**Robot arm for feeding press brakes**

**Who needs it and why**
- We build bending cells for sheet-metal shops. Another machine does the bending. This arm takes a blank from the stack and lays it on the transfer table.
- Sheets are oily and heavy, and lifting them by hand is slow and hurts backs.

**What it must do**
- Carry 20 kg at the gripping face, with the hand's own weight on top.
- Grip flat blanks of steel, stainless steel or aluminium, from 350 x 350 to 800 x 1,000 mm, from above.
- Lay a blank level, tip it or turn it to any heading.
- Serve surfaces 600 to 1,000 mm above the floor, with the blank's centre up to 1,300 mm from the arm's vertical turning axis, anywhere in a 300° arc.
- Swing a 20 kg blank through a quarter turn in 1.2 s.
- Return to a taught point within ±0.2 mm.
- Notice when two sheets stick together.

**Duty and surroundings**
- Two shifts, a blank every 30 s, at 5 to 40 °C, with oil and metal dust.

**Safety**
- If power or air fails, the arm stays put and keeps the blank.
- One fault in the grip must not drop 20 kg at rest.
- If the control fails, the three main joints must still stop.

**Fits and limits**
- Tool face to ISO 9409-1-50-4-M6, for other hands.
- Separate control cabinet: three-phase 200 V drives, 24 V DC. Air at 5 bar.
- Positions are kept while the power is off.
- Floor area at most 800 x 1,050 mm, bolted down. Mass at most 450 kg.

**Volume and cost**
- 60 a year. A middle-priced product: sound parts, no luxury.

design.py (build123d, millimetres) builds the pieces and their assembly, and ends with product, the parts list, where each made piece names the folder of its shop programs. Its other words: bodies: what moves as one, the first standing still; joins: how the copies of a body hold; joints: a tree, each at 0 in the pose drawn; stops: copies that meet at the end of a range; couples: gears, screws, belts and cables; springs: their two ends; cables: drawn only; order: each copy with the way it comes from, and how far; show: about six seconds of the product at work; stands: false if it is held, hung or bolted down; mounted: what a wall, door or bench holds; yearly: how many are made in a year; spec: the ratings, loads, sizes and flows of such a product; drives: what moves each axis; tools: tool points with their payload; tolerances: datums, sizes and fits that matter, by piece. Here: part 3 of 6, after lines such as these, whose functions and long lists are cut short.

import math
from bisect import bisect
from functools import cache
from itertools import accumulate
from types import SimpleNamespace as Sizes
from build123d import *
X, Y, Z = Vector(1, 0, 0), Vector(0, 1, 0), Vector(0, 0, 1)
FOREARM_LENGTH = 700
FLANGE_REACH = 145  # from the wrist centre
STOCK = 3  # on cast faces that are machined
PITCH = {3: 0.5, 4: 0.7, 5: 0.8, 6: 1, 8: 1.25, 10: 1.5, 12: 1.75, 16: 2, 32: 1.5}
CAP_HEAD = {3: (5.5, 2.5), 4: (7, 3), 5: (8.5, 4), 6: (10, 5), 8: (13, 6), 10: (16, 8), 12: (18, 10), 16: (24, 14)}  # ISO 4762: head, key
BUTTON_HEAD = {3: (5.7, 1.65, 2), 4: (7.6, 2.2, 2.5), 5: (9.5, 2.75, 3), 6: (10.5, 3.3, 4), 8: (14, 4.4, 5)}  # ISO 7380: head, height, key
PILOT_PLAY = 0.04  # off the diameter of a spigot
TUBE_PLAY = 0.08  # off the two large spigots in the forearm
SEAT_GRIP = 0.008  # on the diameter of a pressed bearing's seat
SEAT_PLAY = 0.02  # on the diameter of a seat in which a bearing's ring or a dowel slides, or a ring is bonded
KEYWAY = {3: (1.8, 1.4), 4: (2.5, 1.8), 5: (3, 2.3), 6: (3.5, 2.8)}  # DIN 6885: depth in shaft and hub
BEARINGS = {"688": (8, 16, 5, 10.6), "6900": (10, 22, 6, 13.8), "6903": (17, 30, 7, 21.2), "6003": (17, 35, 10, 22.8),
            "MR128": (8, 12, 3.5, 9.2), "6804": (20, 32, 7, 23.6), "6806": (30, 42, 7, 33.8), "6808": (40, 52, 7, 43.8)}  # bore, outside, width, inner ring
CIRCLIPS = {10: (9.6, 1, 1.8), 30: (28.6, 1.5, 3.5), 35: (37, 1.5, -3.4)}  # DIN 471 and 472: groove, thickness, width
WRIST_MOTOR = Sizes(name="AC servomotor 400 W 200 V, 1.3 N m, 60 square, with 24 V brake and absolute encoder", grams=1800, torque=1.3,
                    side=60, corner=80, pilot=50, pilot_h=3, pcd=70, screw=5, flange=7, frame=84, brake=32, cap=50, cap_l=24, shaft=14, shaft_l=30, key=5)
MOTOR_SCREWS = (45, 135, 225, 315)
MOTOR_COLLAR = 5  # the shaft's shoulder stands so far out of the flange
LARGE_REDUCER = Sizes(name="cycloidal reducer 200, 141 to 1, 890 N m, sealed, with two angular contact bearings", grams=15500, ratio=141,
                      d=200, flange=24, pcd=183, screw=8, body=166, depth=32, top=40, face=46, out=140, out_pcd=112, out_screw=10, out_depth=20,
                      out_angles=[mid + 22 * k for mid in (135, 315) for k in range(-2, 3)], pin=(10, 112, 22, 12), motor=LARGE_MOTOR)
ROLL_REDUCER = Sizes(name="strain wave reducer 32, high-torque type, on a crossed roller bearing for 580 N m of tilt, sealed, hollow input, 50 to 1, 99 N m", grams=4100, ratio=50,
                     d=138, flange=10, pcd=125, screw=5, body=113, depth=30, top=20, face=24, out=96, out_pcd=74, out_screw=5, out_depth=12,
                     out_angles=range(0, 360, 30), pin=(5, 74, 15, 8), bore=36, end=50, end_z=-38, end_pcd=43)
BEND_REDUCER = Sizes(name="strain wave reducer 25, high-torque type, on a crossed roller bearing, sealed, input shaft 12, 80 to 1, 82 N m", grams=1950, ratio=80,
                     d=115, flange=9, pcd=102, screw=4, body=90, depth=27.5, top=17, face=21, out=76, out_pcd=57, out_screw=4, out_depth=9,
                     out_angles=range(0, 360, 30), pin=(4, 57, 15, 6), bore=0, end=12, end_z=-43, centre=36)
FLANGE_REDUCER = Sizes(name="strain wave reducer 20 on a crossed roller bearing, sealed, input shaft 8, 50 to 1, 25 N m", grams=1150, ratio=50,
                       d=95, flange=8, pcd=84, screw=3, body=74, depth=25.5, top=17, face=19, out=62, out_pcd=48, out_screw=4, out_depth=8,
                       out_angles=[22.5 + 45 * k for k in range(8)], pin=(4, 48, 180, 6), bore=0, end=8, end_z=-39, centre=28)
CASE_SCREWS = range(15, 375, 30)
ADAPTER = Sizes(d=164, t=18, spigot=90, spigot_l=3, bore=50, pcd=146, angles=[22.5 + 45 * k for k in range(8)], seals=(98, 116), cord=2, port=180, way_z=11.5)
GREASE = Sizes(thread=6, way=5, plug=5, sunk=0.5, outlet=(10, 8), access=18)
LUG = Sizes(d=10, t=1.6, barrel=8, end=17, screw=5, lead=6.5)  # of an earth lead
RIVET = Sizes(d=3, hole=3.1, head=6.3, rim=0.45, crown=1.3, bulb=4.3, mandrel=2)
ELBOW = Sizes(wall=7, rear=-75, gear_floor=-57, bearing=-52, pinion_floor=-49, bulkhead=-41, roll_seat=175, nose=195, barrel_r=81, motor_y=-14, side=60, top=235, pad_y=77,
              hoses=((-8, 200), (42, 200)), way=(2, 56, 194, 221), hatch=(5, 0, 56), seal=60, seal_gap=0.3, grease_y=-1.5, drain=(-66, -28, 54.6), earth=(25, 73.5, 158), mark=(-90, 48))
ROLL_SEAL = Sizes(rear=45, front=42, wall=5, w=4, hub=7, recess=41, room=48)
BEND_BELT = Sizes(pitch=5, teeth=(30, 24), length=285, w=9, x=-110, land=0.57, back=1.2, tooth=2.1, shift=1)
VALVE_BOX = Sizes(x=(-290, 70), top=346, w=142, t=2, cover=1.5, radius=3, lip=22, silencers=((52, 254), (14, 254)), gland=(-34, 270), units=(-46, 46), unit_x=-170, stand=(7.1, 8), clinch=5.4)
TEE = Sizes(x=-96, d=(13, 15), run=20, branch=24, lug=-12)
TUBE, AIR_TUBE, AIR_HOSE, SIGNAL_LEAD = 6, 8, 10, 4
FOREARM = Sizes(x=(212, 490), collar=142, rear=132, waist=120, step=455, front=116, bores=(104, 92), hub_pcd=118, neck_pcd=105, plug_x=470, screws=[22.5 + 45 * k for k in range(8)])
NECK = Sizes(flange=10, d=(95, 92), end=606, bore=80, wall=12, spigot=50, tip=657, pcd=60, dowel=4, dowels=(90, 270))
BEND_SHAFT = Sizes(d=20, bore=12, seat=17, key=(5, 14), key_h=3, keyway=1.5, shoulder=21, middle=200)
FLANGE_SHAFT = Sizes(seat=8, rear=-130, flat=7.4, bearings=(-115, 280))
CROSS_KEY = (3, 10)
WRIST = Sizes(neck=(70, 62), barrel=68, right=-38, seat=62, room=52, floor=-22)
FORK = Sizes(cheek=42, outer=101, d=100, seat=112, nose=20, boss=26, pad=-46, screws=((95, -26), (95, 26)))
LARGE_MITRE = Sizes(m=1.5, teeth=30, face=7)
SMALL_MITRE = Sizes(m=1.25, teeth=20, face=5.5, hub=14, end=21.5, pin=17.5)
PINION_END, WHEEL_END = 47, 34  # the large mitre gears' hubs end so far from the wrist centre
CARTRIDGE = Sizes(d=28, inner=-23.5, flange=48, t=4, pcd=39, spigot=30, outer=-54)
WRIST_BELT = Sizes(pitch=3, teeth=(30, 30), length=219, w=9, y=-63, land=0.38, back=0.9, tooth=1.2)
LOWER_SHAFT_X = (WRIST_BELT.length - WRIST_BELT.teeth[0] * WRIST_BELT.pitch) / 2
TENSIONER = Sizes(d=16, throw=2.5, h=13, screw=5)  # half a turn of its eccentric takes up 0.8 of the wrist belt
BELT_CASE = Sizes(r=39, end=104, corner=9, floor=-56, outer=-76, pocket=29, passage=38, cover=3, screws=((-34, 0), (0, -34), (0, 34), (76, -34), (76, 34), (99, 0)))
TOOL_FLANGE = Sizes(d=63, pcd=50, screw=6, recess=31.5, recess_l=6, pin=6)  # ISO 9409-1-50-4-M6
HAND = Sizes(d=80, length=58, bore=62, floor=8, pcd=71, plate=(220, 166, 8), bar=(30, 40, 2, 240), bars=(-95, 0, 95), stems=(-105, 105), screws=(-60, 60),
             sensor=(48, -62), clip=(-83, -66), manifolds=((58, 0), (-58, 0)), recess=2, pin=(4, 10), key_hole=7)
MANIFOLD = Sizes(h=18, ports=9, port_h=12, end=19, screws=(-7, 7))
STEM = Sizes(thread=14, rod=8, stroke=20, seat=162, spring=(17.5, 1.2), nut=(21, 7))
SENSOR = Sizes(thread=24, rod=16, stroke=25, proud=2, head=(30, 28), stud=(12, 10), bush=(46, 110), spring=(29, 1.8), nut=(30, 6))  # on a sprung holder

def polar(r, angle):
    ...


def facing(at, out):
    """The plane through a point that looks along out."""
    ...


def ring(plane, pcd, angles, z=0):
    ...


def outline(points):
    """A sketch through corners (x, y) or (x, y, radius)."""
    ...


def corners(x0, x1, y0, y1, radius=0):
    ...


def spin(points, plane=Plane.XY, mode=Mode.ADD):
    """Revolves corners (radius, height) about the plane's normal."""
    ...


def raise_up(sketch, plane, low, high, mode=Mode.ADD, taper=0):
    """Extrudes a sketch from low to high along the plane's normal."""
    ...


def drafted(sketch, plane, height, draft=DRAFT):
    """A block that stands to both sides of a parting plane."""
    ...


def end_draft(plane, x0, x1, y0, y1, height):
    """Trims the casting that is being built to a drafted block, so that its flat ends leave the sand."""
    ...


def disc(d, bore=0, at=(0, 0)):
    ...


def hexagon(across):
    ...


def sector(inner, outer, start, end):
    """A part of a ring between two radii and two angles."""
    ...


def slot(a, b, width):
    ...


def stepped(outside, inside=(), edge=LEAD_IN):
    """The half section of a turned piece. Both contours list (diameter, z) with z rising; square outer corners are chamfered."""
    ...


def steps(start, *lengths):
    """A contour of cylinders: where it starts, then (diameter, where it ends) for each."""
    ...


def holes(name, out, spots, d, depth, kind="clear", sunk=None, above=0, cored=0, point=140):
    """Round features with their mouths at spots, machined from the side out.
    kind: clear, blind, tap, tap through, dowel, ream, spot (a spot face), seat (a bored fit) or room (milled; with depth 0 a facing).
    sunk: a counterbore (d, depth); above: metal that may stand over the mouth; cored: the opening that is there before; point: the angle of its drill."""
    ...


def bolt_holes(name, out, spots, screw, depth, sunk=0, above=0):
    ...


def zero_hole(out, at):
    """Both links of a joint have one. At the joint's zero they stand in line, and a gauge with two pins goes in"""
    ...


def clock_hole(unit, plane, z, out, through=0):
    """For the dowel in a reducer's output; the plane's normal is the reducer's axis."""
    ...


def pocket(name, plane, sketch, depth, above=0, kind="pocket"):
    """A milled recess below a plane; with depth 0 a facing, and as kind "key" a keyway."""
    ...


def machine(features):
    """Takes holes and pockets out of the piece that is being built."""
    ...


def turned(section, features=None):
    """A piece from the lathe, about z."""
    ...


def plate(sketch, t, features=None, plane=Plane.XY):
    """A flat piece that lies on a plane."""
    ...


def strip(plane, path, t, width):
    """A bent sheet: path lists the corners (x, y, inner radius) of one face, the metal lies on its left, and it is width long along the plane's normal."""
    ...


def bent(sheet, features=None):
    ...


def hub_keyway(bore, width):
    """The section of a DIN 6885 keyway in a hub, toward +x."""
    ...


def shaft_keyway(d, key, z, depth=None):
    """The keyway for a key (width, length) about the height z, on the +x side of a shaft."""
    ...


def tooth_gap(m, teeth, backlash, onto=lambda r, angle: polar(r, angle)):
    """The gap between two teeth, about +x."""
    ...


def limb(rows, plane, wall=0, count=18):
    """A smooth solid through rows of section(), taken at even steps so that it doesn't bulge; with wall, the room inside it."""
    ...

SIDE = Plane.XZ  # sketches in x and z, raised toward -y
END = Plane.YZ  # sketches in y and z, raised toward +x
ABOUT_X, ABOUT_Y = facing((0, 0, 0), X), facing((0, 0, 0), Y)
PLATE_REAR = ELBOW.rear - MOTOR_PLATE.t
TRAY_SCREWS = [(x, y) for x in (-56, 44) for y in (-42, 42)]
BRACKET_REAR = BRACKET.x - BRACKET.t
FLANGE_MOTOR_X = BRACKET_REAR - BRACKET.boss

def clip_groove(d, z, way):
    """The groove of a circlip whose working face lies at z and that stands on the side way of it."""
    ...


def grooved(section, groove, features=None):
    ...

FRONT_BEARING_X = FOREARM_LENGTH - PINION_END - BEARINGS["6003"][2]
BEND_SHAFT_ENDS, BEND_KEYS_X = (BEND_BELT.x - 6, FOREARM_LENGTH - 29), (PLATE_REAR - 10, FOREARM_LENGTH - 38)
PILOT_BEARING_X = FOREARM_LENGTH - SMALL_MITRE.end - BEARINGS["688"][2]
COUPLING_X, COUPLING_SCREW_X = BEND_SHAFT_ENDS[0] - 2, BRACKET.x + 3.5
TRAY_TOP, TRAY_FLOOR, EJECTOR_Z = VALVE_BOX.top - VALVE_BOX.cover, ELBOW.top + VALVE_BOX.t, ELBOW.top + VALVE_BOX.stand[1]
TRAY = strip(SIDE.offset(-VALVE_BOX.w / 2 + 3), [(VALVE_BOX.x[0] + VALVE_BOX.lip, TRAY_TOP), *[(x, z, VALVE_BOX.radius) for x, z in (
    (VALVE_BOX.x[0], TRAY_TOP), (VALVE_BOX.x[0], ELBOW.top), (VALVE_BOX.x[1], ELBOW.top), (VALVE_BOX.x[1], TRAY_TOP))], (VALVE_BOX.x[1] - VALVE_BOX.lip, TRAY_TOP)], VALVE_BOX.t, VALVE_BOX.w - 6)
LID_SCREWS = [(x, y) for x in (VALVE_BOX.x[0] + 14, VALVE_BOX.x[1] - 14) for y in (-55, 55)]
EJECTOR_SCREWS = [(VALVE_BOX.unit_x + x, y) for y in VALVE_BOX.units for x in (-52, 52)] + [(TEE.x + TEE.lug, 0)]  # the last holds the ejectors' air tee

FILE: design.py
TRAY_CUTS = Sizes(
    screws=bolt_holes("screw holes", Z, [(*p, TRAY_FLOOR) for p in TRAY_SCREWS], 5, VALVE_BOX.t),
    hatch=holes("way from the housing", Z, [(*ELBOW.hatch[:2], TRAY_FLOOR)], ELBOW.hatch[2] + 2, VALVE_BOX.t),
    silencers=holes("silencer holes", -X, [(VALVE_BOX.x[0], *p) for p in VALVE_BOX.silencers], 14, VALVE_BOX.t),
    gland=holes("conduit hole", X, [(VALVE_BOX.x[1], *VALVE_BOX.gland)], 33, VALVE_BOX.t),
    ejectors=holes("standoff holes", Z, [(*p, TRAY_FLOOR) for p in EJECTOR_SCREWS], VALVE_BOX.stand[0], VALVE_BOX.t, "ream"),
    lid=holes("clinch nut holes", Z, [(*p, TRAY_TOP) for p in LID_SCREWS], VALVE_BOX.clinch, VALVE_BOX.t, "ream"))
LID_Y = VALVE_BOX.w / 2 + VALVE_BOX.cover
LID = strip(END.offset(VALVE_BOX.x[0]), [(LID_Y, ELBOW.top + 0.5), (LID_Y, VALVE_BOX.top, 2), (-LID_Y, VALVE_BOX.top, 2), (-LID_Y, ELBOW.top + 0.5)], VALVE_BOX.cover, VALVE_BOX.x[1] - VALVE_BOX.x[0])
LID_CUTS = Sizes(screws=bolt_holes("screw holes", Z, [(*p, VALVE_BOX.top) for p in LID_SCREWS], 4, VALVE_BOX.cover))


def make_valve_tray():
    return bent(TRAY, TRAY_CUTS)


def make_valve_lid():
    return bent(LID, LID_CUTS)


# ================================================================ forearm: turned aluminium; z runs along the roll axis
ROLL_FACE = ELBOW.roll_seat + ROLL_REDUCER.face
HUB_REAR, HUB_WEB = ROLL_FACE - 3, ROLL_FACE + 9
ROLL_HUB_SECTION = stepped(steps(HUB_REAR, (FOREARM.collar, FOREARM.x[0]), (FOREARM.bores[0] - TUBE_PLAY, FOREARM.x[0] + 5)),
                           steps(HUB_REAR, (ROLL_REDUCER.out + PILOT_PLAY, ROLL_FACE), (BEARINGS["6804"][1] + SEAT_PLAY, HUB_WEB), (92, FOREARM.x[0] + 5)))
ROLL_HUB_CUTS = Sizes(output=bolt_holes("output screw holes", -Z, ring(Plane.XY, ROLL_REDUCER.out_pcd, ROLL_REDUCER.out_angles, ROLL_FACE), ROLL_REDUCER.out_screw, HUB_WEB - ROLL_FACE),
                      clock=clock_hole(ROLL_REDUCER, Plane.XY, ROLL_FACE, -Z, HUB_WEB - ROLL_FACE), zero=zero_hole(Y, (0, FOREARM.collar / 2, (HUB_REAR + FOREARM.x[0]) / 2)),
                      screws=bolt_holes("forearm screw holes", -Z, ring(Plane.XY, FOREARM.hub_pcd, FOREARM.screws, HUB_REAR), 5, FOREARM.x[0] - HUB_REAR, sunk=6))


def make_roll_hub():
    """The bend shaft's middle bearing floats in its bore."""
    return turned(ROLL_HUB_SECTION, ROLL_HUB_CUTS)


FOREARM_SECTION = stepped([(FOREARM.rear, FOREARM.x[0]), (FOREARM.rear, FOREARM.x[0] + 20), (FOREARM.rear - 4, FOREARM.x[0] + 24), (FOREARM.waist, FOREARM.step),
                           (FOREARM.front, FOREARM.step + 3), (FOREARM.front, FOREARM.x[1])],
                          [(FOREARM.bores[0], FOREARM.x[0]), (FOREARM.bores[0], FOREARM.step - 15), (FOREARM.bores[1], FOREARM.step + 5), (FOREARM.bores[1], FOREARM.x[1])], 0.8)
BREATHER_SPOT = (FOREARM.front / 2 - 1, 0, FOREARM.plug_x)
FOREARM_CUTS = Sizes(hub=holes("hub threads", -Z, ring(Plane.XY, FOREARM.hub_pcd, FOREARM.screws, FOREARM.x[0]), 5, 12, "tap"),
                     neck=holes("neck threads", Z, ring(Plane.XY, FOREARM.neck_pcd, FOREARM.screws, FOREARM.x[1]), 5, 12, "tap"),
                     plug_seat=holes("plug seat", X, [BREATHER_SPOT], 16, 0, "room", above=2),
                     plug=holes("breather thread", X, [BREATHER_SPOT], 8, 11.5, "tap through"))


def make_forearm():
    return turned(FOREARM_SECTION, FOREARM_CUTS)


NECK_FLANGE, NECK_FLOOR = FOREARM.x[1] + NECK.flange, NECK.end - NECK.wall
NECK_SECTION = stepped([*steps(FOREARM.x[1] - 6, (FOREARM.bores[1] - TUBE_PLAY, FOREARM.x[1]), (FOREARM.front, NECK_FLANGE)), (NECK.d[0], NECK_FLANGE), (NECK.d[1], NECK.end - 8),
                        (WRIST.neck[0] + 4, NECK.end), *steps(NECK.end, (NECK.spigot - PILOT_PLAY, NECK.tip))],
                       steps(FOREARM.x[1] - 6, (NECK.bore, NECK_FLOOR), (25, FRONT_BEARING_X), (BEARINGS["6003"][1], NECK.tip)))
NECK_GROOVE = clip_groove(BEARINGS["6003"][1], FOREARM_LENGTH - PINION_END, 1)
NECK_CUTS = Sizes(screws=bolt_holes("forearm screw holes", -Z, ring(Plane.XY, FOREARM.neck_pcd, FOREARM.screws, FOREARM.x[1]), 5, NECK.flange),
                  wrist=bolt_holes("wrist screw holes", Z, ring(Plane.XY, NECK.pcd, range(0, 360, 60), NECK.end), 4, NECK.wall),
                  dowels=holes("dowel holes", Z, ring(Plane.XY, NECK.pcd, NECK.dowels, NECK.end), NECK.dowel, NECK.wall, "ream"))


def make_wrist_neck():
    """Ends the forearm, and carries the front bearing of the two shafts in its spigot."""
    return grooved(NECK_SECTION, NECK_GROOVE, NECK_CUTS)


# ================================================================ wrist: A356, parted at z = 0
BEND_SEAT = facing((0, WRIST.seat, 0), Y)
WRIST_REAR, CHEEK_INNER = NECK.end - FOREARM_LENGTH, WRIST.seat + BEND_REDUCER.face


def cartridge_seat(x, depth):
    seat = facing((x, WRIST.right, 0), Y)
    return dict(cartridge=holes("cartridge bore H7", -Y, [seat.origin], CARTRIDGE.d, depth, "seat"),
                cartridge_screws=holes("cartridge threads", -Y, ring(seat, CARTRIDGE.pcd, MOTOR_SCREWS), 3, 7, "tap"))


WRIST_CUTS = Sizes(
    left=holes("reducer face", Y, [BEND_SEAT.origin], BEND_REDUCER.d + 6, 0, "room", above=7),
    pilot=holes("reducer bore H7", Y, [BEND_SEAT.origin], BEND_REDUCER.body, BEND_REDUCER.depth + 0.5, "seat"),
    room=holes("gear room", Y, [(0, WRIST.seat - BEND_REDUCER.depth - 0.5, 0)], WRIST.room, WRIST.seat - BEND_REDUCER.depth - 0.5 - WRIST.floor, "room"),
    case=holes("reducer threads", Y, ring(BEND_SEAT, BEND_REDUCER.pcd, CASE_SCREWS), BEND_REDUCER.screw, 10, "tap"),
    right=holes("cartridge face", -Y, [(0, WRIST.right, 0)], WRIST.barrel + 4, 0, "room", above=6),
    **cartridge_seat(0, WRIST.floor - WRIST.right + 1),
    rear=holes("neck face", -X, [(WRIST_REAR, 0, 0)], WRIST.neck[0] + 6, 0, "room", above=6),
    neck=holes("neck bore H7", -X, [(WRIST_REAR, 0, 0)], NECK.spigot, -WRIST_REAR - 15, "seat"),
    neck_screws=holes("neck threads", -X, ring(ABOUT_X, NECK.pcd, range(0, 360, 60), WRIST_REAR), 4, 9.5, "tap"),
    neck_dowels=holes("dowel holes", -X, ring(ABOUT_X, NECK.pcd, NECK.dowels, WRIST_REAR), NECK.dowel + SEAT_PLAY, 7, "dowel"),
    grease=holes("grease hole", Z, [(0, -5, WRIST.barrel / 2)], GREASE.thread, 10, "tap through"),  # plugged flush: the fork's nose passes 10 above it
    zero=zero_hole(Z, (0, WRIST.seat - 14, BEND_REDUCER.d / 2)))


@cache
def wrist_casting():
    r, rim, wide, narrow = WRIST.barrel / 2, BEND_REDUCER.d / 2, WRIST.neck[0] / 2, WRIST.neck[1] / 2
    with BuildPart() as body:
        spin([(0, WRIST.right - 9), (r, WRIST.right - 9), (r, 14, 10), (rim, 31, 8), (rim, WRIST.seat + 9), (0, WRIST.seat + 9)], ABOUT_Y)
        spin([(0, WRIST_REAR - 9), (wide, WRIST_REAR - 9), (wide, WRIST_REAR + 15, 10), (narrow, WRIST_REAR + 30, 20), (narrow, 0), (0, 0)], ABOUT_X)
        end_draft(Plane.XY, WRIST_REAR - 4, 2 * rim, WRIST.right - 4, WRIST.seat + 4, rim + 1)
    return body.part


def wrist_core(past=8):
    """It leaves stock in all three bores."""
    floor = WRIST.seat - BEND_REDUCER.depth - 0.5 + STOCK
    with BuildPart() as core:
        spin(stepped(steps(WRIST.right - past, (CARTRIDGE.d - 2 * STOCK, WRIST.floor + STOCK), (WRIST.room - 2 * STOCK, floor), (BEND_REDUCER.body - 2 * STOCK, WRIST.seat + past)), edge=0), ABOUT_Y)
        raise_up(disc(NECK.spigot - 2 * STOCK - 2), ABOUT_X, WRIST_REAR - past, -18)
    return core.part


def make_wrist_body():
    with BuildPart() as body:
        add(wrist_casting())
        machine(WRIST_CUTS)
    return body.part


# The fork's x runs along the flange axis
FLANGE_SEAT = facing((FORK.seat, 0, 0), X)
FORK_BRIDGE = [(22, -108, -78, 33, 3), (45, -108, -72, 35, 3), (65, -103, -63, 32, 3), (85, -90, -52, 29, 3), (FORK.outer + 3, -76, -44, 25, 3)]
FORK_CUTS = Sizes(
    face=holes("reducer face", X, [FLANGE_SEAT.origin], FORK.d + 6, 0, "room", above=7),
    pilot=holes("reducer bore H7", X, [FLANGE_SEAT.origin], FLANGE_REDUCER.body, FLANGE_REDUCER.depth + 0.5, "seat"),
    room=holes("gear room", X, [(FORK.seat - FLANGE_REDUCER.depth - 0.5, 0, 0)], 30, 16, "room"),
    case=holes("reducer threads", X, ring(FLANGE_SEAT, FLANGE_REDUCER.pcd, CASE_SCREWS), FLANGE_REDUCER.screw, 8, "tap"),
    pad=pocket("belt case pad", SIDE.offset(-FORK.pad), outline(corners(60, 130, -55, 55, 11)), 0, above=6),
    cartridge_face=holes("cartridge face", -Y, [(LOWER_SHAFT_X, WRIST.right, 0)], 2 * FORK.boss + 1, 0, "room", above=9),
    **cartridge_seat(LOWER_SHAFT_X, 32),
    belt_case=holes("belt case threads", -Y, [(x, FORK.pad, z) for x, z in FORK.screws], 6, 11, "tap"),
    outer=pocket("cheek", facing((0, FORK.outer, 0), Y), outline(corners(-60, 100, -60, 60, 26)), 0, above=6),
    plug=holes("pilot bore H7", Y, [(0, FORK.outer, 0)], BEND_REDUCER.centre, FORK.outer - CHEEK_INNER + 5, "seat"),
    screws=bolt_holes("output screw holes", Y, ring(ABOUT_Y, BEND_REDUCER.out_pcd, BEND_REDUCER.out_angles, FORK.outer), 4, FORK.outer - CHEEK_INNER + 5, sunk=4.5),
    clock=clock_hole(BEND_REDUCER, ABOUT_Y, FORK.outer, Y, FORK.outer - CHEEK_INNER + 5),
    grease=holes("grease hole", Z, [(LOWER_SHAFT_X, -16, 21.5)], GREASE.thread, 9, "tap through", above=3.5),
    bend_zero=zero_hole(Z, (0, (CHEEK_INNER + FORK.outer) / 2, FORK.cheek)), flange_zero=zero_hole(Z, (FORK.seat - 10, 0, FORK.d / 2)),
    inner=pocket("cheek, inner face", facing((-FORK.cheek - 1, 0, 0), -X), outline(corners(CHEEK_INNER - 24, CHEEK_INNER, -58, 58, 10.5)), 2 * FORK.cheek + 2),
    relief=pocket("room for the bend reducer", facing((FORK.cheek + 1, 0, 0), -X), outline(corners(CHEEK_INNER - 23, CHEEK_INNER - 1, -57, 57, 10.5)), 18))


@cache
def fork_casting():
    r, x = FORK.d / 2, LOWER_SHAFT_X
    with BuildSketch() as cheek:
        add(disc(2 * FORK.cheek))
        add(outline([(10, -40.5), (66, -23), (66, 23), (10, 40.5)]))
    with BuildPart() as fork:
        spin([(0, x - FORK.nose), (FORK.nose, x - FORK.nose, FORK.nose - 1), (FORK.nose, x + 3), (r, x + 22, 14), (r, FORK.seat + 9), (0, FORK.seat + 9)], ABOUT_X)
        add(fork_boss())
        add(drafted(outline(corners(86, 107, FORK.pad - 3.5, -15)), Plane.XY, 35))
        add(limb(FORK_BRIDGE, Plane((0, 0, 0), x_dir=Y, z_dir=Z), count=10))
        add(fork_cheek(cheek.sketch))
        end_draft(Plane.XY, -100, FORK.seat + 4, -100, FORK.outer + STOCK - 0.2, r + 1)
    return fork.part


def fork_boss():
    with BuildPart() as boss:
        spin([(0, WRIST.right - 9), (FORK.boss, WRIST.right - 9), (FORK.boss, -26, 10), (FORK.nose - 1, -4), (0, -4)], facing((LOWER_SHAFT_X, 0, 0), Y))
        end_draft(Plane.XY, 0, FORK.seat, WRIST.right - STOCK, 10, FORK.boss + 1)
    return boss.part


def fork_cheek(sketch):
    with BuildPart() as cheek:
        add(drafted(outline(corners(-60, 80, CHEEK_INNER - STOCK, FORK.outer + STOCK)), Plane.XY, FORK.cheek + 1))
        raise_up(sketch, SIDE, 5 - CHEEK_INNER, -FORK.outer - 5, Mode.INTERSECT)
    return cheek.part


def make_fork():
    with BuildPart() as fork:
        add(fork_casting())
        machine(FORK_CUTS)
    return fork.part


FORK_PLUG_SECTION = stepped([*steps(CHEEK_INNER - 3, (BEND_REDUCER.centre - PILOT_PLAY, CHEEK_INNER)), *steps(CHEEK_INNER + 2, (BEND_REDUCER.centre + 0.06, FORK.outer))])
FORK_PLUG_CUTS = Sizes(jack=holes("jacking thread", Z, [(0, 0, FORK.outer)], 8, FORK.outer - CHEEK_INNER + 3, "tap through"))


def make_fork_plug():
    """Centres the fork on the bend reducer's output; a screw in its middle jacks it out."""
    return turned(FORK_PLUG_SECTION, FORK_PLUG_CUTS)


# Cartridge and cross shaft: their z is the wrist's y
CARTRIDGE_FLANGE = WRIST.right - CARTRIDGE.t
CARTRIDGE_SECTION = stepped(steps(CARTRIDGE.outer, (CARTRIDGE.spigot + SEAT_GRIP, FORK.pad), (33, CARTRIDGE_FLANGE), (CARTRIDGE.flange, WRIST.right), (CARTRIDGE.d - PILOT_PLAY, CARTRIDGE.inner)),
                            steps(CARTRIDGE.outer, (BEARINGS["6900"][1] - SEAT_GRIP, CARTRIDGE.outer + 6), (19, CARTRIDGE.inner - 6), (BEARINGS["6900"][1] + SEAT_PLAY, CARTRIDGE.inner)), 0.4)
CARTRIDGE_CUTS = Sizes(screws=bolt_holes("screw holes", Z, ring(Plane.XY, CARTRIDGE.pcd, MOTOR_SCREWS, WRIST.right), 3, CARTRIDGE.t))

PULLEY_END = WRIST_BELT.y - 7
CROSS_SHAFT_SECTION = stepped(steps(PULLEY_END - 3, (BEARINGS["6900"][0] + SEAT_GRIP, CARTRIDGE.inner), (13, -SMALL_MITRE.end), (FLANGE_SHAFT.seat + SEAT_GRIP, -9.5)), edge=0.4)
CROSS_SHAFT_GROOVE = clip_groove(BEARINGS["6900"][0], PULLEY_END, -1)
CROSS_SHAFT_CUTS = Sizes(key=shaft_keyway(BEARINGS["6900"][0], CROSS_KEY, WRIST_BELT.y),
                         pin=holes("pin hole", X, [(FLANGE_SHAFT.seat / 2, 0, -SMALL_MITRE.pin)], 3, FLANGE_SHAFT.seat + 0.1, "ream"))


def make_bearing_cartridge():
    return turned(CARTRIDGE_SECTION, CARTRIDGE_CUTS)


def make_cross_shaft():
    return grooved(CROSS_SHAFT_SECTION, CROSS_SHAFT_GROOVE, CROSS_SHAFT_CUTS)


BELT_CASE_OUTLINE = outline([(-BELT_CASE.r, -BELT_CASE.r, BELT_CASE.r - 3), (BELT_CASE.end, -BELT_CASE.r, BELT_CASE.corner), (BELT_CASE.end, BELT_CASE.r, BELT_CASE.corner),
                             (-BELT_CASE.r, BELT_CASE.r, BELT_CASE.r - 3)])
TENSIONER_AT = (LOWER_SHAFT_X / 2, WRIST_BELT.teeth[0] * WRIST_BELT.pitch / math.tau + WRIST_BELT.back + TENSIONER.d / 2)  # its roller lies on the belt's back
BELT_CASE_CUTS = Sizes(
    room=pocket("belt room", SIDE.offset(-BELT_CASE.outer), slot((0, 0), (LOWER_SHAFT_X, 0), 2 * BELT_CASE.pocket), BELT_CASE.floor - BELT_CASE.outer),
    niche=holes("room for the tensioner", -Y, [(TENSIONER_AT[0], BELT_CASE.outer, TENSIONER_AT[1] - TENSIONER.throw)], TENSIONER.d + 2 * TENSIONER.throw + 2, BELT_CASE.floor - BELT_CASE.outer, "room"),
    tensioner=holes("tensioner thread", -Y, [(TENSIONER_AT[0], BELT_CASE.floor, TENSIONER_AT[1] - TENSIONER.throw)], TENSIONER.screw, FORK.pad - BELT_CASE.floor, "tap through"),
    screws=bolt_holes("screw holes", -Y, [(x, BELT_CASE.outer, z) for x, z in FORK.screws], 6, FORK.pad - BELT_CASE.outer, sunk=19),
    cover=holes("cover threads", -Y, [(x, BELT_CASE.outer, z) for x, z in BELT_CASE.screws], 3, 8, "tap"),
    bearing=holes("bearing seat K7", Y, [(0, FORK.pad, 0)], BEARINGS["6806"][1] - SEAT_GRIP, BEARINGS["6806"][2], "seat"),
    passage=holes("passage", Y, [(0, FORK.pad - 7, 0)], BELT_CASE.passage, 4, "room"),
    relief=holes("room behind the lower pulley", -Y, [(LOWER_SHAFT_X, BELT_CASE.floor, 0)], BELT_CASE.passage, CARTRIDGE.outer - BELT_CASE.floor, "room"),
    pilot=holes("pilot bore", Y, [(LOWER_SHAFT_X, FORK.pad, 0)], CARTRIDGE.spigot + PILOT_PLAY, 11, "seat"))
BELT_COVER_CUTS = Sizes(screws=bolt_holes("screw holes", Z, [(*p, BELT_CASE.cover) for p in BELT_CASE.screws], 3, BELT_CASE.cover))


def make_belt_case():
    """The fork's right cheek: it runs on a ball bearing and holds the belt to the flange."""
    return plate(BELT_CASE_OUTLINE, FORK.pad - BELT_CASE.outer, BELT_CASE_CUTS, SIDE.offset(-FORK.pad))


def make_belt_cover():
    return plate(BELT_CASE_OUTLINE, BELT_CASE.cover, BELT_COVER_CUTS)


# ================================================================ tool flange and hand: z = 0 is the flange's face
FLANGE_BACK = FORK.seat + FLANGE_REDUCER.face - FLANGE_REACH
TOOL_FLANGE_SECTION = stepped(steps(FLANGE_BACK - 3, (FLANGE_REDUCER.centre - PILOT_PLAY, FLANGE_BACK), (TOOL_FLANGE.d, 0)),
                              steps(FLANGE_BACK - 3, (16, -TOOL_FLANGE.recess_l), (TOOL_FLANGE.recess, 0)))
TOOL_PIN = (TOOL_FLANGE.pcd / 2, 0, 0)
TOOL_FLANGE_CUTS = Sizes(
    screws=bolt_holes("output screw holes", Z, ring(Plane.XY, FLANGE_REDUCER.out_pcd, FLANGE_REDUCER.out_angles), 4, -FLANGE_BACK, sunk=4.5),
    tool=holes("tool threads", Z, ring(Plane.XY, TOOL_FLANGE.pcd, MOTOR_SCREWS), TOOL_FLANGE.screw, -FLANGE_BACK, "tap through"),
    pin=holes("pin hole H7", Z, [TOOL_PIN], TOOL_FLANGE.pin, 7, "dowel"),
    clock=clock_hole(FLANGE_REDUCER, Plane.XY, 0, Z, -FLANGE_BACK), zero=zero_hole(Y, (0, TOOL_FLANGE.d / 2, FLANGE_BACK / 2)))


def make_tool_flange():
    """ISO 9409-1-50-4-M6"""
    return turned(TOOL_FLANGE_SECTION, TOOL_FLANGE_CUTS)


HAND_ADAPTER_END = HAND.length + HAND.recess
HAND_ADAPTER_SECTION = stepped(steps(-4, (TOOL_FLANGE.recess - PILOT_PLAY, 0), (HAND.d - PILOT_PLAY, HAND_ADAPTER_END)), steps(-4, (20, HAND.floor), (HAND.bore, HAND_ADAPTER_END)), 0.8)
HAND_ADAPTER_CUTS = Sizes(screws=bolt_holes("flange screw holes", -Z, ring(Plane.XY, TOOL_FLANGE.pcd, MOTOR_SCREWS), TOOL_FLANGE.screw, HAND.floor),
                          pin=holes("pin hole", -Z, [TOOL_PIN], TOOL_FLANGE.pin + 0.05, HAND.floor, "ream"),
                          plate=holes("plate threads", Z, ring(Plane.XY, HAND.pcd, MOTOR_SCREWS, HAND_ADAPTER_END), 5, 12, "tap"),
                          dowel=holes("dowel hole", Z, [(HAND.pcd / 2, 0, HAND_ADAPTER_END)], HAND.pin[0], HAND.pin[1] / 2, "dowel"))


def make_hand_adapter():
    return turned(HAND_ADAPTER_SECTION, HAND_ADAPTER_CUTS)


PLATE_T, BAR_TOP = HAND.plate[2], HAND.length + HAND.plate[2]
BAR_BOTTOM = BAR_TOP + HAND.bar[1]
HAND_PLATE_CUTS = Sizes(
    screws=bolt_holes("adapter screw holes", Z, ring(Plane.XY, HAND.pcd, MOTOR_SCREWS, PLATE_T), 5, PLATE_T),
    bore=holes("lightening hole", Z, [(0, 0, PLATE_T)], 36, PLATE_T),
    keys=holes("ways for a key to the flange's screws", Z, ring(Plane.XY, TOOL_FLANGE.pcd, MOTOR_SCREWS, PLATE_T), HAND.key_hole, PLATE_T),
    recess=holes("adapter seat H7", -Z, [(0, 0, 0)], HAND.d, HAND.recess, "seat", cored=36),
    dowel=holes("dowel hole", -Z, [(HAND.pcd / 2, 0, HAND.recess)], HAND.pin[0] + SEAT_PLAY, PLATE_T - HAND.recess, "ream", above=HAND.recess),
    sensor=holes("sensor hole", Z, [(*HAND.sensor, PLATE_T)], SENSOR.thread + 0.5, PLATE_T),
    bars=holes("bar threads", Z, [(x, y, PLATE_T) for x in HAND.bars for y in HAND.screws], 6, PLATE_T, "tap through"),
    fittings=holes("fitting threads", Z, [(x, y + dy, PLATE_T) for x, y in HAND.manifolds for dy in MANIFOLD.screws] + [(*HAND.clip, PLATE_T)], 4, PLATE_T, "tap through"))
BAR_CUTS = Sizes(stems=holes("stem holes", Z, [(0, y, HAND.bar[1]) for y in HAND.stems], STEM.thread + 0.5, HAND.bar[1]),
                 access=holes("ways for the screws' heads", Z, [(0, y, HAND.bar[1]) for y in HAND.screws], 12, HAND.bar[2]),
                 screws=bolt_holes("screw holes", -Z, [(0, y, 0) for y in HAND.screws], 6, HAND.bar[2]))


def make_hand_plate():
    length, width, t = HAND.plate
    return plate(outline(corners(-length / 2, length / 2, -width / 2, width / 2, 12)), t, HAND_PLATE_CUTS)


def make_hand_bar():
    w, h, wall, length = HAND.bar
    with BuildPart() as bar:
        raise_up(outline(corners(-w / 2, w / 2, 0, h)), SIDE, -length / 2, length / 2)
        raise_up(outline(corners(wall - w / 2, w / 2 - wall, wall, h - wall)), SIDE, -length / 2, length / 2, Mode.SUBTRACT)
        machine(BAR_CUTS)
    return bar.part


STEM_COLLAR = BAR_BOTTOM + STEM.nut[1]
STEM_SPRING_LENGTH = STEM.seat - STEM_COLLAR


def make_stem_spring():
    outer, wire = STEM.spring
    return sleeve(outer, outer - 2 * wire, STEM_SPRING_LENGTH)


CUP_D = 80  # lip diameter, free
CUP_H = 22  # height of the rubber
CUP_HEX_H = 6  # height of its fitting's hexagon
CUP_SEAT = STEM.seat + 2
CUP_LIPS = CUP_SEAT + CUP_HEX_H + CUP_H
SENSOR_COLLAR, SENSOR_SEAT = BAR_TOP + SENSOR.nut[1], CUP_LIPS + SENSOR.proud - SENSOR.head[1]


def make_sensor_spring():
    outer, wire = SENSOR.spring
    return sleeve(outer, outer - 2 * wire, SENSOR_SEAT - SENSOR_COLLAR)


# ================================================================ bought parts
def sleeve(d, bore, length):
    return plate(disc(d, bore), length)


def thread(d, start, end, male=False, pitch=None):
    return {"male": male, "d": d, "pitch": pitch or PITCH[d], "from": list(start), "to": list(end)}


def tapped(plane, pcd, angles, d, depth):
    """Plain threads in a bought part, down from a plane."""
    return holes("threads", plane.z_dir, ring(plane, pcd, angles), d, depth)


def threads_of(*groups):
    return [thread(g.d, p, p - g.out * g.depth) for g in groups for p in g.spots]


@cache
def make_screw(standard, d, length):
    with BuildPart() as screw:
        spin([(0, -length), (0.38 * d, -length), (d / 2, 0.12 * d - length), (d / 2, 0), (0, 0)])
        if standard == "ISO4762":
            head, key = CAP_HEAD[d]
            spin([(0, 0), (head / 2, 0), (head / 2, 0.9 * d), (head / 2 - 0.08 * d, d), (0, d)])
            raise_up(hexagon(key), Plane.XY, 0.45 * d, d, Mode.SUBTRACT)
        elif standard == "ISO7380":
            head, high, key = BUTTON_HEAD[d]
            spin([(0, 0), (head / 2, 0), (head / 2, 0.15 * high), (0.36 * head, 0.9 * high, 0.3 * head), (0.2 * head, high), (0, high)])
            raise_up(hexagon(key), Plane.XY, 0.4 * high, high, Mode.SUBTRACT)
        elif standard == "ISO4017":
            raise_up(hexagon(1.5 * d), Plane.XY, 0, 0.625 * d)
        else:
            raise_up(hexagon(d / 2), Plane.XY, -0.4 * d, 0, Mode.SUBTRACT)
    return screw.part


def make_nut(across, d, high):
    with BuildPart() as nut:
        raise_up(hexagon(across), Plane.XY, 0, high)
        raise_up(disc(d), Plane.XY, 0, high, Mode.SUBTRACT)
    return nut.part


def make_pin(d, length):
    return turned(stepped(steps(0, (d, length)), edge=0.1 * d))


def make_diamond_pin(d, length, shank):
    """Beyond its pressed shank it is relieved to two lands: it locates along y and floats along x."""
    land, waist = d / 5, 0.7 * d
    half = [(land / 2, -d / 2), (waist / 2, 0), (land / 2, d / 2)]
    with BuildPart() as pin:
        spin(stepped(steps(0, (d, shank), (d - SEAT_PLAY, length)), edge=0.1 * d))
        raise_up(disc(2 * d) - outline(half + [(-x, -y) for x, y in half]), Plane.XY, shank, length, Mode.SUBTRACT)
    return pin.part


def make_spring_pin(d, length):
    """ISO 8752, as fitted."""
    with BuildPart() as pin:
        spin(stepped(steps(0, (d, length)), steps(0, (0.6 * d, length)), 0.1 * d))
        raise_up(outline(corners(0, d, -0.06 * d, 0.06 * d)), Plane.XY, 0, length, Mode.SUBTRACT)
    return pin.part


def make_key(width, length, high):
    """DIN 6885 A, lying along z with its underside on x = 0."""
    return plate(slot((0, (width - length) / 2), (0, (length - width) / 2), width - 0.02), high, plane=ABOUT_X)


def make_rivet_body(grip):
    """A blind rivet as set; its blind end is swollen by the mandrel."""
    bore, back, d = RIVET.mandrel / 2, -grip, RIVET.d
    with BuildPart() as body:
        with BuildSketch(Plane.XZ):
            with BuildLine():
                Polyline((RIVET.head / 2, RIVET.rim), (RIVET.head / 2, 0), (d / 2, 0), (d / 2, back))
                Spline((d / 2, back), (RIVET.bulb / 2, back - 0.4 * d), (0.54 * d, back - d), tangents=((1, 0), (-0.2, -1)))
                Polyline((0.54 * d, back - d), (bore, back - d), (bore, RIVET.crown))
                ThreePointArc((bore, RIVET.crown), (0.32 * RIVET.head, RIVET.rim + 0.72 * (RIVET.crown - RIVET.rim)), (RIVET.head / 2, RIVET.rim))
            make_face()
        revolve(axis=Axis.Z)
    return body.part


def make_rivet_mandrel(grip):
    """Broken off inside the head."""
    top, tail = 0.3 * RIVET.crown, -grip - RIVET.d
    with BuildPart() as mandrel:
        with Locations((0, 0, (top + tail) / 2)):
            Cylinder(RIVET.mandrel / 2, top - tail)
        with Locations((0, 0, tail - 0.2 * RIVET.d)):
            Cylinder(0.46 * RIVET.d, 0.4 * RIVET.d)
        fillet(mandrel.edges().group_by(Axis.Z)[0], 0.25 * RIVET.d)
    return mandrel.part


def make_shaft_seal(d):
    """Its air side lies on z = 0, and its lip is drawn as it sits on the shaft."""
    r, outer, w = d / 2, d / 2 + ROLL_SEAL.wall, ROLL_SEAL.w
    return turned([(r + 0.9, 0), (outer - 0.4, 0), (outer, 0.4), (outer, w), (outer - 1.2, w), (outer - 1.2, 1.2), (r + 1.9, 1.2), (r + 1, w - 0.4), (r, w - 0.8), (r, w - 1.2)])


def make_circlip(d):
    groove, t, width = CIRCLIPS[d]
    with BuildPart() as clip:
        raise_up(disc(*sorted((groove, groove + 2 * width), reverse=True)), Plane.XY, 0, t)
        raise_up(outline(corners(0, d, -0.08 * d, 0.08 * d)), Plane.XY, 0, t, Mode.SUBTRACT)
    return clip.part


def make_o_ring(bore):
    with BuildPart() as seal:
        Torus((bore + ADAPTER.cord) / 2, ADAPTER.cord / 2)
    return seal.part


def make_inner_ring(size):
    bore, _, width, inner = BEARINGS[size]
    return sleeve(inner, bore, width)


def make_outer_ring(size):
    """With the balls and both seals."""
    bore, outside, width, inner = BEARINGS[size]
    race = outside - (inner - bore)
    return turned(stepped(steps(0, (outside, width)), steps(0, (race, 0.3), (inner + 0.1, width - 0.3), (race, width)), edge=0))


# ---------------------------------------------------------------- servomotors
def motor_outline(motor, scallops):
    with BuildSketch() as sketch:
        Rectangle(motor.side, motor.side)
        Circle(motor.corner / 2, mode=Mode.INTERSECT)
        if scallops:
            with PolarLocations(motor.pcd / 2 + 10, 4, start_angle=45):
                SlotCenterToCenter(20, CAP_HEAD[motor.screw][0] + 3, mode=Mode.SUBTRACT)
    return sketch.sketch


def motor_core(motor):
    """Diameters of stator and rotor, and where both begin and end."""
    return 0.82 * motor.side, 0.48 * motor.side, 12 - motor.frame, -motor.flange - 8


def make_motor_frame(motor):
    stator, _, low, high = motor_core(motor)
    with BuildPart() as frame:
        raise_up(motor_outline(motor, False), Plane.XY, -motor.flange, 0)
        raise_up(motor_outline(motor, True), Plane.XY, -motor.frame, -motor.flange)
        raise_up(disc(motor.pilot - 0.03), Plane.XY, 0, motor.pilot_h)
        with BuildSketch() as fins:
            with PolarLocations(motor.side / 2, 4):
                with GridLocations(0, motor.side / 12, 1, 7):
                    Rectangle(motor.side / 12, motor.side / 26)
        raise_up(fins.sketch, Plane.XY, 8 - motor.frame, -motor.flange - 6, Mode.SUBTRACT)
        spin(stepped(steps(-motor.frame, (motor.shaft + 3.1, low - 3), (stator, high + 3), (motor.shaft + 3.1, motor.pilot_h)), edge=0), mode=Mode.SUBTRACT)
        machine(Sizes(screws=bolt_holes("screw holes", Z, ring(Plane.XY, motor.pcd, MOTOR_SCREWS), motor.screw, motor.flange)))
    return frame.part


def make_motor_stator(motor):
    stator, rotor, low, high = motor_core(motor)
    return turned(stepped(steps(low, (stator, high)), steps(low, (rotor + 1.2, high)), edge=2))


def motor_key(motor):
    return outline(corners(0, motor.shaft / 2 + KEYWAY[motor.key][1] - 0.3, 0.01 - motor.key / 2, motor.key / 2 - 0.01))


def make_motor_rotor(motor):
    """Shaft with its key, magnets, brake disc and code disc."""
    _, rotor, low, high = motor_core(motor)
    shaft, brake, cap = motor.shaft + 3, -motor.frame - 8, -motor.frame - motor.brake - 8
    with BuildPart() as part:
        spin(stepped(steps(cap - 2, (0.6 * motor.cap, cap), (shaft, brake - 5), (0.66 * motor.side, brake), (shaft, low - 2.9), (rotor, high + 2.9), (shaft, MOTOR_COLLAR),
                           (motor.shaft - 0.01, motor.shaft_l)), edge=0))
        raise_up(motor_key(motor), Plane.XY, motor.shaft_l - 20, motor.shaft_l - 2)
        raise_up(disc(5), Plane.XY, motor.shaft_l - 13, motor.shaft_l, Mode.SUBTRACT)
    return part.part


def make_motor_brake(motor):
    with BuildPart() as brake:
        raise_up(motor_outline(motor, True), Plane.XY, -motor.frame - motor.brake, -motor.frame)
        spin(stepped(steps(-motor.frame - motor.brake, (motor.shaft + 4, -motor.frame - 13.3), (0.7 * motor.side, -motor.frame)), edge=0), mode=Mode.SUBTRACT)
    return brake.part


def motor_plug(motor, side):
    """Where the cable leaves a motor's power plug (side 1) or encoder plug (side -1)."""
    return Vector(-motor.cap / 2 - 9, side * 10, -motor.frame - motor.brake - motor.cap_l / 2)


def make_motor_encoder(motor):
    """The encoder's cap, with the two keyed plugs."""
    top = -motor.frame - motor.brake
    with BuildPart() as cap:
        spin([(0, top - motor.cap_l), (motor.cap / 2, top - motor.cap_l, 4), (motor.cap / 2, top), (0, top)])
        for side in (-1, 1):
            _, y, z = motor_plug(motor, side)
            raise_up(outline(corners(y - 8, y + 8, z - 8, z + 8, 3)), END, -motor.cap / 2 - 9, 0)
        raise_up(disc(motor.cap - 8), Plane.XY, top - motor.cap_l + 6, top, Mode.SUBTRACT)
    return cap.part


# ---------------------------------------------------------------- reducers
def output_threads(unit):
    return tapped(Plane.XY.offset(unit.face), unit.out_pcd, unit.out_angles, unit.out_screw, unit.out_depth)


def output_dowel(unit):
    d, pcd, angle, depth = unit.pin
    return holes("dowel hole", Z, ring(Plane.XY, pcd, [angle], unit.face), d, depth)


ADAPTER_THREADS = tapped(facing((0, 0, -LARGE_REDUCER.depth), -Z), ADAPTER.pcd, ADAPTER.angles, 6, 13)
ROLL_INPUT_THREADS = tapped(facing((0, 0, ROLL_REDUCER.end_z), -Z), ROLL_REDUCER.end_pcd, range(0, 360, 60), 3, 7)


def case_outside(unit):
    return steps(-unit.depth, (unit.body - (0.06 if unit.body > 100 else 0.03), 0), (unit.d, unit.flange), (unit.body, unit.top))


def case_holes(unit):
    return bolt_holes("screw holes", Z, ring(Plane.XY, unit.pcd, CASE_SCREWS, unit.flange), unit.screw, unit.flange)


def carrier_steps(unit, play=0):
    """A cycloidal reducer's carrier, with the races of its two main bearings."""
    return steps(7.5 - unit.depth - play, (unit.out - 16 + play, -4 - play), (unit.out + 8 + play, 4 + play), (unit.out - 4 + play, unit.top - 16 - play),
                 (unit.out + 12 + play, unit.top - 7 + play), (unit.out - PILOT_PLAY + play, unit.top if play else unit.face))


def make_cycloidal_case(unit):
    back = [(ADAPTER.spigot, -unit.depth), (ADAPTER.spigot, 3.5 - unit.depth), (unit.motor.shaft + 19, 3.5 - unit.depth)] if unit is LARGE_REDUCER else [(unit.motor.shaft + 19, -unit.depth)]
    inside = [*back, (unit.motor.shaft + 19, 7.4 - unit.depth), *carrier_steps(unit, 0.1)]
    return turned(stepped(case_outside(unit), inside, 0.8), Sizes(screws=case_holes(unit), **({"back": ADAPTER_THREADS} if unit is LARGE_REDUCER else {})))


def eccentric_steps(unit, play=0):
    d = unit.motor.shaft + 18
    return steps(7.5 - unit.depth, (d + play, -8 - play), (d + 12 + play, 12 + play), (d + play, 18 + play))


def output_outlet(unit):
    d, length = GREASE.outlet
    return holes("grease outlet", Z, [(0, 0, unit.face)], d, length + 3)


def make_cycloidal_output(unit):
    """Carrier and lobed discs. A way leads from the rim of the discs to the grease outlet."""
    inside, (r, z) = eccentric_steps(unit, 0.1), (unit.motor.shaft / 2 + 22, 22)
    with BuildPart() as output:
        spin(stepped(carrier_steps(unit)))
        spin(stepped(inside, edge=0), mode=Mode.SUBTRACT)
        machine(Sizes(threads=output_threads(unit), dowel=output_dowel(unit), outlet=output_outlet(unit), down=holes("grease way", Z, [(0, 0, unit.face)], GREASE.way + 1, unit.face - z + 3),
                      across=holes("grease way", polar(1, 45), [(*polar(r, 45), z)], GREASE.way - 1, r), up=holes("grease way", Z, [(*polar(r, 45), z + 3)], GREASE.way + 1, z - 2),
                      rim=holes("grease way", polar(1, 45), [(*polar(unit.out / 2, 45), 8.5)], GREASE.way - 1, unit.out / 2 - r)))
    return output.part


def make_cycloidal_input(unit):
    """The eccentric shaft, keyed for the motor."""
    with BuildPart() as shaft:
        spin(stepped(eccentric_steps(unit)))
        raise_up(disc(unit.motor.shaft), Plane.XY, -unit.depth, 8, Mode.SUBTRACT)
        raise_up(hub_keyway(unit.motor.shaft, unit.motor.key), Plane.XY, -unit.depth, 8, Mode.SUBTRACT)
    return shaft.part


def wave_steps(unit, play=0):
    """The wave generator between its two bearings."""
    d = max(unit.bore + 6, unit.end if not unit.bore else 0, 18)
    return steps(0.5 - unit.depth - play * 5, (d + play, -18 - play), (0.62 * unit.body + play, -6 + play), (d + play, 2))


def make_wave_housing(unit):
    """Circular spline, cover and the crossed roller bearing's outer ring."""
    inside = [*wave_steps(unit, 0.1), *steps(2, (unit.out + 0.1, 4.9), (unit.out + 6.1, 12.1), (unit.out + 0.1, unit.top))]
    return turned(stepped(case_outside(unit), inside), Sizes(screws=case_holes(unit)))


def make_wave_output(unit):
    outside = steps(2.3, (unit.out - PILOT_PLAY, 5), (unit.out + 6, 12), (unit.out - PILOT_PLAY, unit.face))
    centre = holes("centre", Z, [(0, 0, unit.face)], unit.bore + 3 if unit.bore else unit.centre, unit.face if unit.bore else 4)
    return turned(stepped(outside), Sizes(threads=output_threads(unit), dowel=output_dowel(unit), centre=centre))


def make_wave_input(unit):
    outside = [*steps(unit.end_z, (unit.end - 0.01, -unit.depth - 0.4)), (wave_steps(unit)[0][0], -unit.depth - 0.4), *wave_steps(unit)[1:]]
    if unit.bore:
        return turned(stepped(outside, steps(unit.end_z, (unit.bore, 2))), Sizes(threads=ROLL_INPUT_THREADS))
    pin_z, pin = (WHEEL_PIN - WRIST.seat, 4) if unit is BEND_REDUCER else (LOWER_SHAFT_X + SMALL_MITRE.pin - FORK.seat, 3)
    return turned(stepped(outside), Sizes(pin=holes("pin hole", X, [(unit.end, 0, pin_z)], pin, 2 * unit.end)))


# ---------------------------------------------------------------- mitre gears, pulleys and belts
WHEEL_PIN = WHEEL_END - 5


def mitre_gear(gear, hub, bore):
    """Straight teeth; the apex is the origin and the hub lies toward +z."""
    r, k = gear.m * gear.teeth / 2, gear.m / math.sqrt(2)
    toe = 1 - gear.face / (r * math.sqrt(2))
    tip, foot = (r + k, r - k), (r - 1.7 * k, r + 1.7 * k)

    def onto(at, angle):  # from the back cone, through the apex, onto the plane z = r
        radius = at / math.sqrt(2)
        return polar(radius * r / (2 * r - radius), angle * math.sqrt(2))

    gap = tooth_gap(gear.m, gear.teeth * math.sqrt(2), 0.12, onto)
    with BuildPart() as notch:
        loft([Plane.XY.offset(r * f) * scale(gap, f, mode=Mode.PRIVATE, about=(0, 0, 0)) for f in (0.85 * toe, 1.15)], ruled=True)
    with BuildPart() as part:
        spin([(0, foot[1] * toe), (foot[0] * toe, foot[1] * toe), (tip[0] * toe, tip[1] * toe), tip, foot, (hub[0][0] / 2, foot[1]), *[(d / 2, z) for d, z in hub[1:]], (0, hub[-1][1])])
        add([Rot(0, 0, (n + 0.5) * 360 / gear.teeth) * notch.part for n in range(gear.teeth)], mode=Mode.SUBTRACT)
        spin(stepped(bore, edge=0), mode=Mode.SUBTRACT)
    return part.part


def cross_hole(part, d, z):
    with BuildPart() as drilled:
        add(part)
        raise_up(disc(d, at=(0, z)), END, -30, 30, Mode.SUBTRACT)
    return drilled.part


def keyed(part, bore, key, span, screw_z=None):
    """Adds a keyway toward +x, and an M4 set screw's thread over it."""
    with BuildPart() as hub:
        add(part)
        raise_up(hub_keyway(bore, key), Plane.XY, *span, Mode.SUBTRACT)
        if screw_z is not None:
            raise_up(disc(4, at=(0, screw_z)), END, 0, 30, Mode.SUBTRACT)
    return hub.part


def make_small_mitre():
    hub = steps(0, (SMALL_MITRE.hub, SMALL_MITRE.end - 1), (10.5, SMALL_MITRE.end))
    return cross_hole(mitre_gear(SMALL_MITRE, hub, steps(0, (FLANGE_SHAFT.seat, SMALL_MITRE.end))), 3, SMALL_MITRE.pin)


def make_mitre_wheel():
    return cross_hole(mitre_gear(LARGE_MITRE, steps(0, (24, WHEEL_END)), steps(0, (BEND_REDUCER.end, WHEEL_END))), 4, WHEEL_PIN)


def make_mitre_pinion():
    """Its toe holds the inner shaft's front bearing."""
    bore = steps(0, (BEARINGS["688"][1] + SEAT_PLAY, FOREARM_LENGTH - PILOT_BEARING_X), (14, FOREARM_LENGTH - BEND_SHAFT_ENDS[1] - 0.5), (BEND_SHAFT.seat, PINION_END))
    gear = mitre_gear(LARGE_MITRE, steps(0, (30, PINION_END - 3), (BEND_SHAFT.shoulder, PINION_END)), bore)
    return keyed(gear, BEND_SHAFT.seat, BEND_SHAFT.key[0], (30, PINION_END), FOREARM_LENGTH - BEND_KEYS_X[1])


def pitch_radius(belt, k):
    return belt.teeth[k] * belt.pitch / (2 * math.pi)


def pulley(belt, k, middle, hub, bore):
    """A flanged pulley with a groove toward +x; hub: its contour on the side of +z."""
    r, half = pitch_radius(belt, k) - belt.land, belt.w / 2 + 1
    outside = [*steps(middle - half - 1.5, (2 * r + 5, middle - half), (2 * r, middle + half), (2 * r + 5, middle + half + 1.5)), *steps(middle + half + 1.5, *hub)]
    with BuildPart() as part:
        spin(stepped(outside, steps(outside[0][1], (bore, outside[-1][1])), edge=0))
        with BuildSketch() as grooves:
            with PolarLocations(r - 0.2 * belt.tooth + 0.2, belt.teeth[k]):
                SlotCenterToCenter(0.4 * belt.tooth + 0.4, 1.45 * belt.tooth)
        raise_up(grooves.sketch, Plane.XY, middle - half, middle + half, Mode.SUBTRACT)
    return part.part


def make_bend_pulley():
    body = pulley(BEND_BELT, 0, BEND_BELT.x, ((30, PLATE_REAR - 2), (BEND_SHAFT.shoulder, PLATE_REAR)), BEND_SHAFT.seat)
    return keyed(body, BEND_SHAFT.seat, BEND_SHAFT.key[0], (BEND_BELT.x - 8, PLATE_REAR), BEND_KEYS_X[0])


MOTOR_PULLEY_SCREW = 12


def make_motor_pulley():
    """z = 0 is the belt's middle, and the hub points to the motor."""
    end = BEND_BELT.x - BRACKET_REAR - MOTOR_COLLAR
    return keyed(pulley(BEND_BELT, 1, 0, ((28, end),), WRIST_MOTOR.shaft), WRIST_MOTOR.shaft, WRIST_MOTOR.key, (-8, end), MOTOR_PULLEY_SCREW)


def make_wrist_pulley():
    bore = BEARINGS["6900"][0]
    return keyed(pulley(WRIST_BELT, 0, WRIST_BELT.y, ((13.5, CARTRIDGE.outer),), bore), bore, CROSS_KEY[0], (PULLEY_END, CARTRIDGE.outer))


def belt_run(belt, centres, groove):
    """The lean and length of a belt's straight runs, where its first tooth lies, and the groove's angle on its second pulley, if the first has one at groove."""
    r1, r2 = pitch_radius(belt, 0), pitch_radius(belt, 1)
    lean = math.asin((r1 - r2) / centres)
    run, first = centres * math.cos(lean), (math.pi / 2 - lean - math.radians(groove)) * r1 % belt.pitch
    return lean, run, first, math.degrees(math.pi / 2 - lean - (first - run) / r2)


def make_belt(belt, centres, groove):
    """Round a pulley at the origin and one at x = centres; its width is centred on z = 0."""
    r1, r2 = pitch_radius(belt, 0), pitch_radius(belt, 1)
    lean, run, first, _ = belt_run(belt, centres, groove)
    small = r2 * (math.pi - 2 * lean)

    def at(s, h):
        if s < run:
            return (r1 + h) * math.sin(lean) + s * math.cos(lean), (r1 + h) * math.cos(lean) - s * math.sin(lean)
        if s < run + small:
            x, y = polar(r2 + h, math.degrees(math.pi / 2 - lean - (s - run) / r2))
            return centres + x, y
        if s < 2 * run + small:
            x, y = at(2 * run + small - s - 1e-9, h)
            return x, -y
        return polar(r1 + h, math.degrees(lean - math.pi / 2 - (s - 2 * run - small) / r1))

    def loop(h):
        top1, top2 = at(0, h), at(run, h)
        with BuildSketch() as sketch:
            with BuildLine():
                Line(top1, top2)
                ThreePointArc(top2, (centres + r2 + h, 0), (top2[0], -top2[1]))
                Line((top2[0], -top2[1]), (top1[0], -top1[1]))
                ThreePointArc((top1[0], -top1[1]), (-r1 - h, 0), top1)
            make_face()
        return sketch.sketch

    count = belt.length // belt.pitch
    step = (2 * run + small + r1 * (math.pi + 2 * lean)) / count
    with BuildSketch() as band:
        with Locations(*[at(first + k * step, -belt.land - 0.25 * belt.tooth) for k in range(count)]):
            Circle(0.55 * belt.tooth)
        add(loop(belt.back) - loop(-belt.land))
    return plate(band.sketch, belt.w, plane=Plane.XY.offset(-belt.w / 2))


def make_tensioner():
    """A sealed roller on an eccentric with two flats for a spanner."""
    with BuildPart() as roller:
        for d, low, high in ((TENSIONER.d - 3, 0, TENSIONER.h), (TENSIONER.d, 1.5, TENSIONER.h - 1.2)):
            raise_up(disc(d, at=(0, TENSIONER.throw)), Plane.XY, low, high)
        for side in (-1, 1):
            raise_up(outline(corners(*sorted((side * 5.5, side * 9)), -9, 12)), Plane.XY, TENSIONER.h - 1.2, TENSIONER.h, Mode.SUBTRACT)
        raise_up(disc(TENSIONER.screw + 0.1), Plane.XY, 0, TENSIONER.h, Mode.SUBTRACT)
    return roller.part


COUPLING_SCREWS = (COUPLING_SCREW_X, FLANGE_MOTOR_X + 14)


def make_coupling():
    start = FLANGE_MOTOR_X + MOTOR_COLLAR
    body = turned(stepped(steps(start, (28, COUPLING_X)), steps(start, (WRIST_MOTOR.shaft, FLANGE_SHAFT.rear - 1), (FLANGE_SHAFT.seat, COUPLING_X))),
                  Sizes(screw=holes("thread", X, [(14, 0, COUPLING_SCREWS[0])], 4, 14)))
    return keyed(body, WRIST_MOTOR.shaft, WRIST_MOTOR.key, (start, FLANGE_SHAFT.rear - 1), COUPLING_SCREWS[1])


# ---------------------------------------------------------------- fittings
LUG_AXIS = LUG.barrel / 2 + 1.2


def hex_fitting(outside, across, span, bore=0):
    """A turned fitting with a hexagon over span."""
    with BuildPart() as fitting:
        spin(stepped(outside))
        raise_up(hexagon(across), Plane.XY, *span)
        if bore:
            raise_up(disc(bore), Plane.XY, outside[0][1], outside[-1][1], Mode.SUBTRACT)
    return fitting.part


def make_grease_nipple():
    return hex_fitting(steps(-5.5, (6, 3), (4.5, 6), (6.5, 10)), 7, (0, 3))


def make_breather():
    return hex_fitting(steps(-6, (8, 4), (10, 8)), 12, (0, 4))


def make_conduit_gland():
    return hex_fitting(steps(-12, (32, 0), (35, 9), (39, 24)), 38, (0, 7), 27)


def make_silencer():
    """The sintered sleeve shows through three rows of windows in its cage."""
    with BuildPart() as silencer:
        add(hex_fitting(steps(-12, (13.16, 0), (16, 9), (17.5, 38)), 17, (0, 6)))
        with BuildSketch() as windows:
            with PolarLocations(0, 6):
                add(sector(7.5, 10, 8, 52))
        for z in (12, 20, 28):
            raise_up(windows.sketch, Plane.XY, z, z + 6, Mode.SUBTRACT)
    return silencer.part


def make_air_bulkhead():
    with BuildPart() as union:
        add(hex_fitting(steps(-22, (16, 0), (17, 22)), 21, (0, 6), AIR_TUBE))
        raise_up(disc(AIR_HOSE), Plane.XY, 0, 22, Mode.SUBTRACT)
    return union.part


def make_air_tee():
    """The supply enters its branch, from +x."""
    run, branch = TEE.d
    with BuildPart() as tee:
        raise_up(slot((TEE.lug, 0), (0, 0), 10), Plane.XY, 0, 8)
        for (along, across), mode in (((run, branch), Mode.ADD), ((TUBE, AIR_TUBE), Mode.SUBTRACT)):
            raise_up(disc(along, at=(0, branch / 2)), SIDE, -TEE.run, TEE.run, mode)
            raise_up(disc(across, at=(0, branch / 2)), END, 0, TEE.branch, mode)
        machine(Sizes(screw=bolt_holes("screw hole", Z, [(TEE.lug, 0, 8)], 4, 8)))
    return tee.part
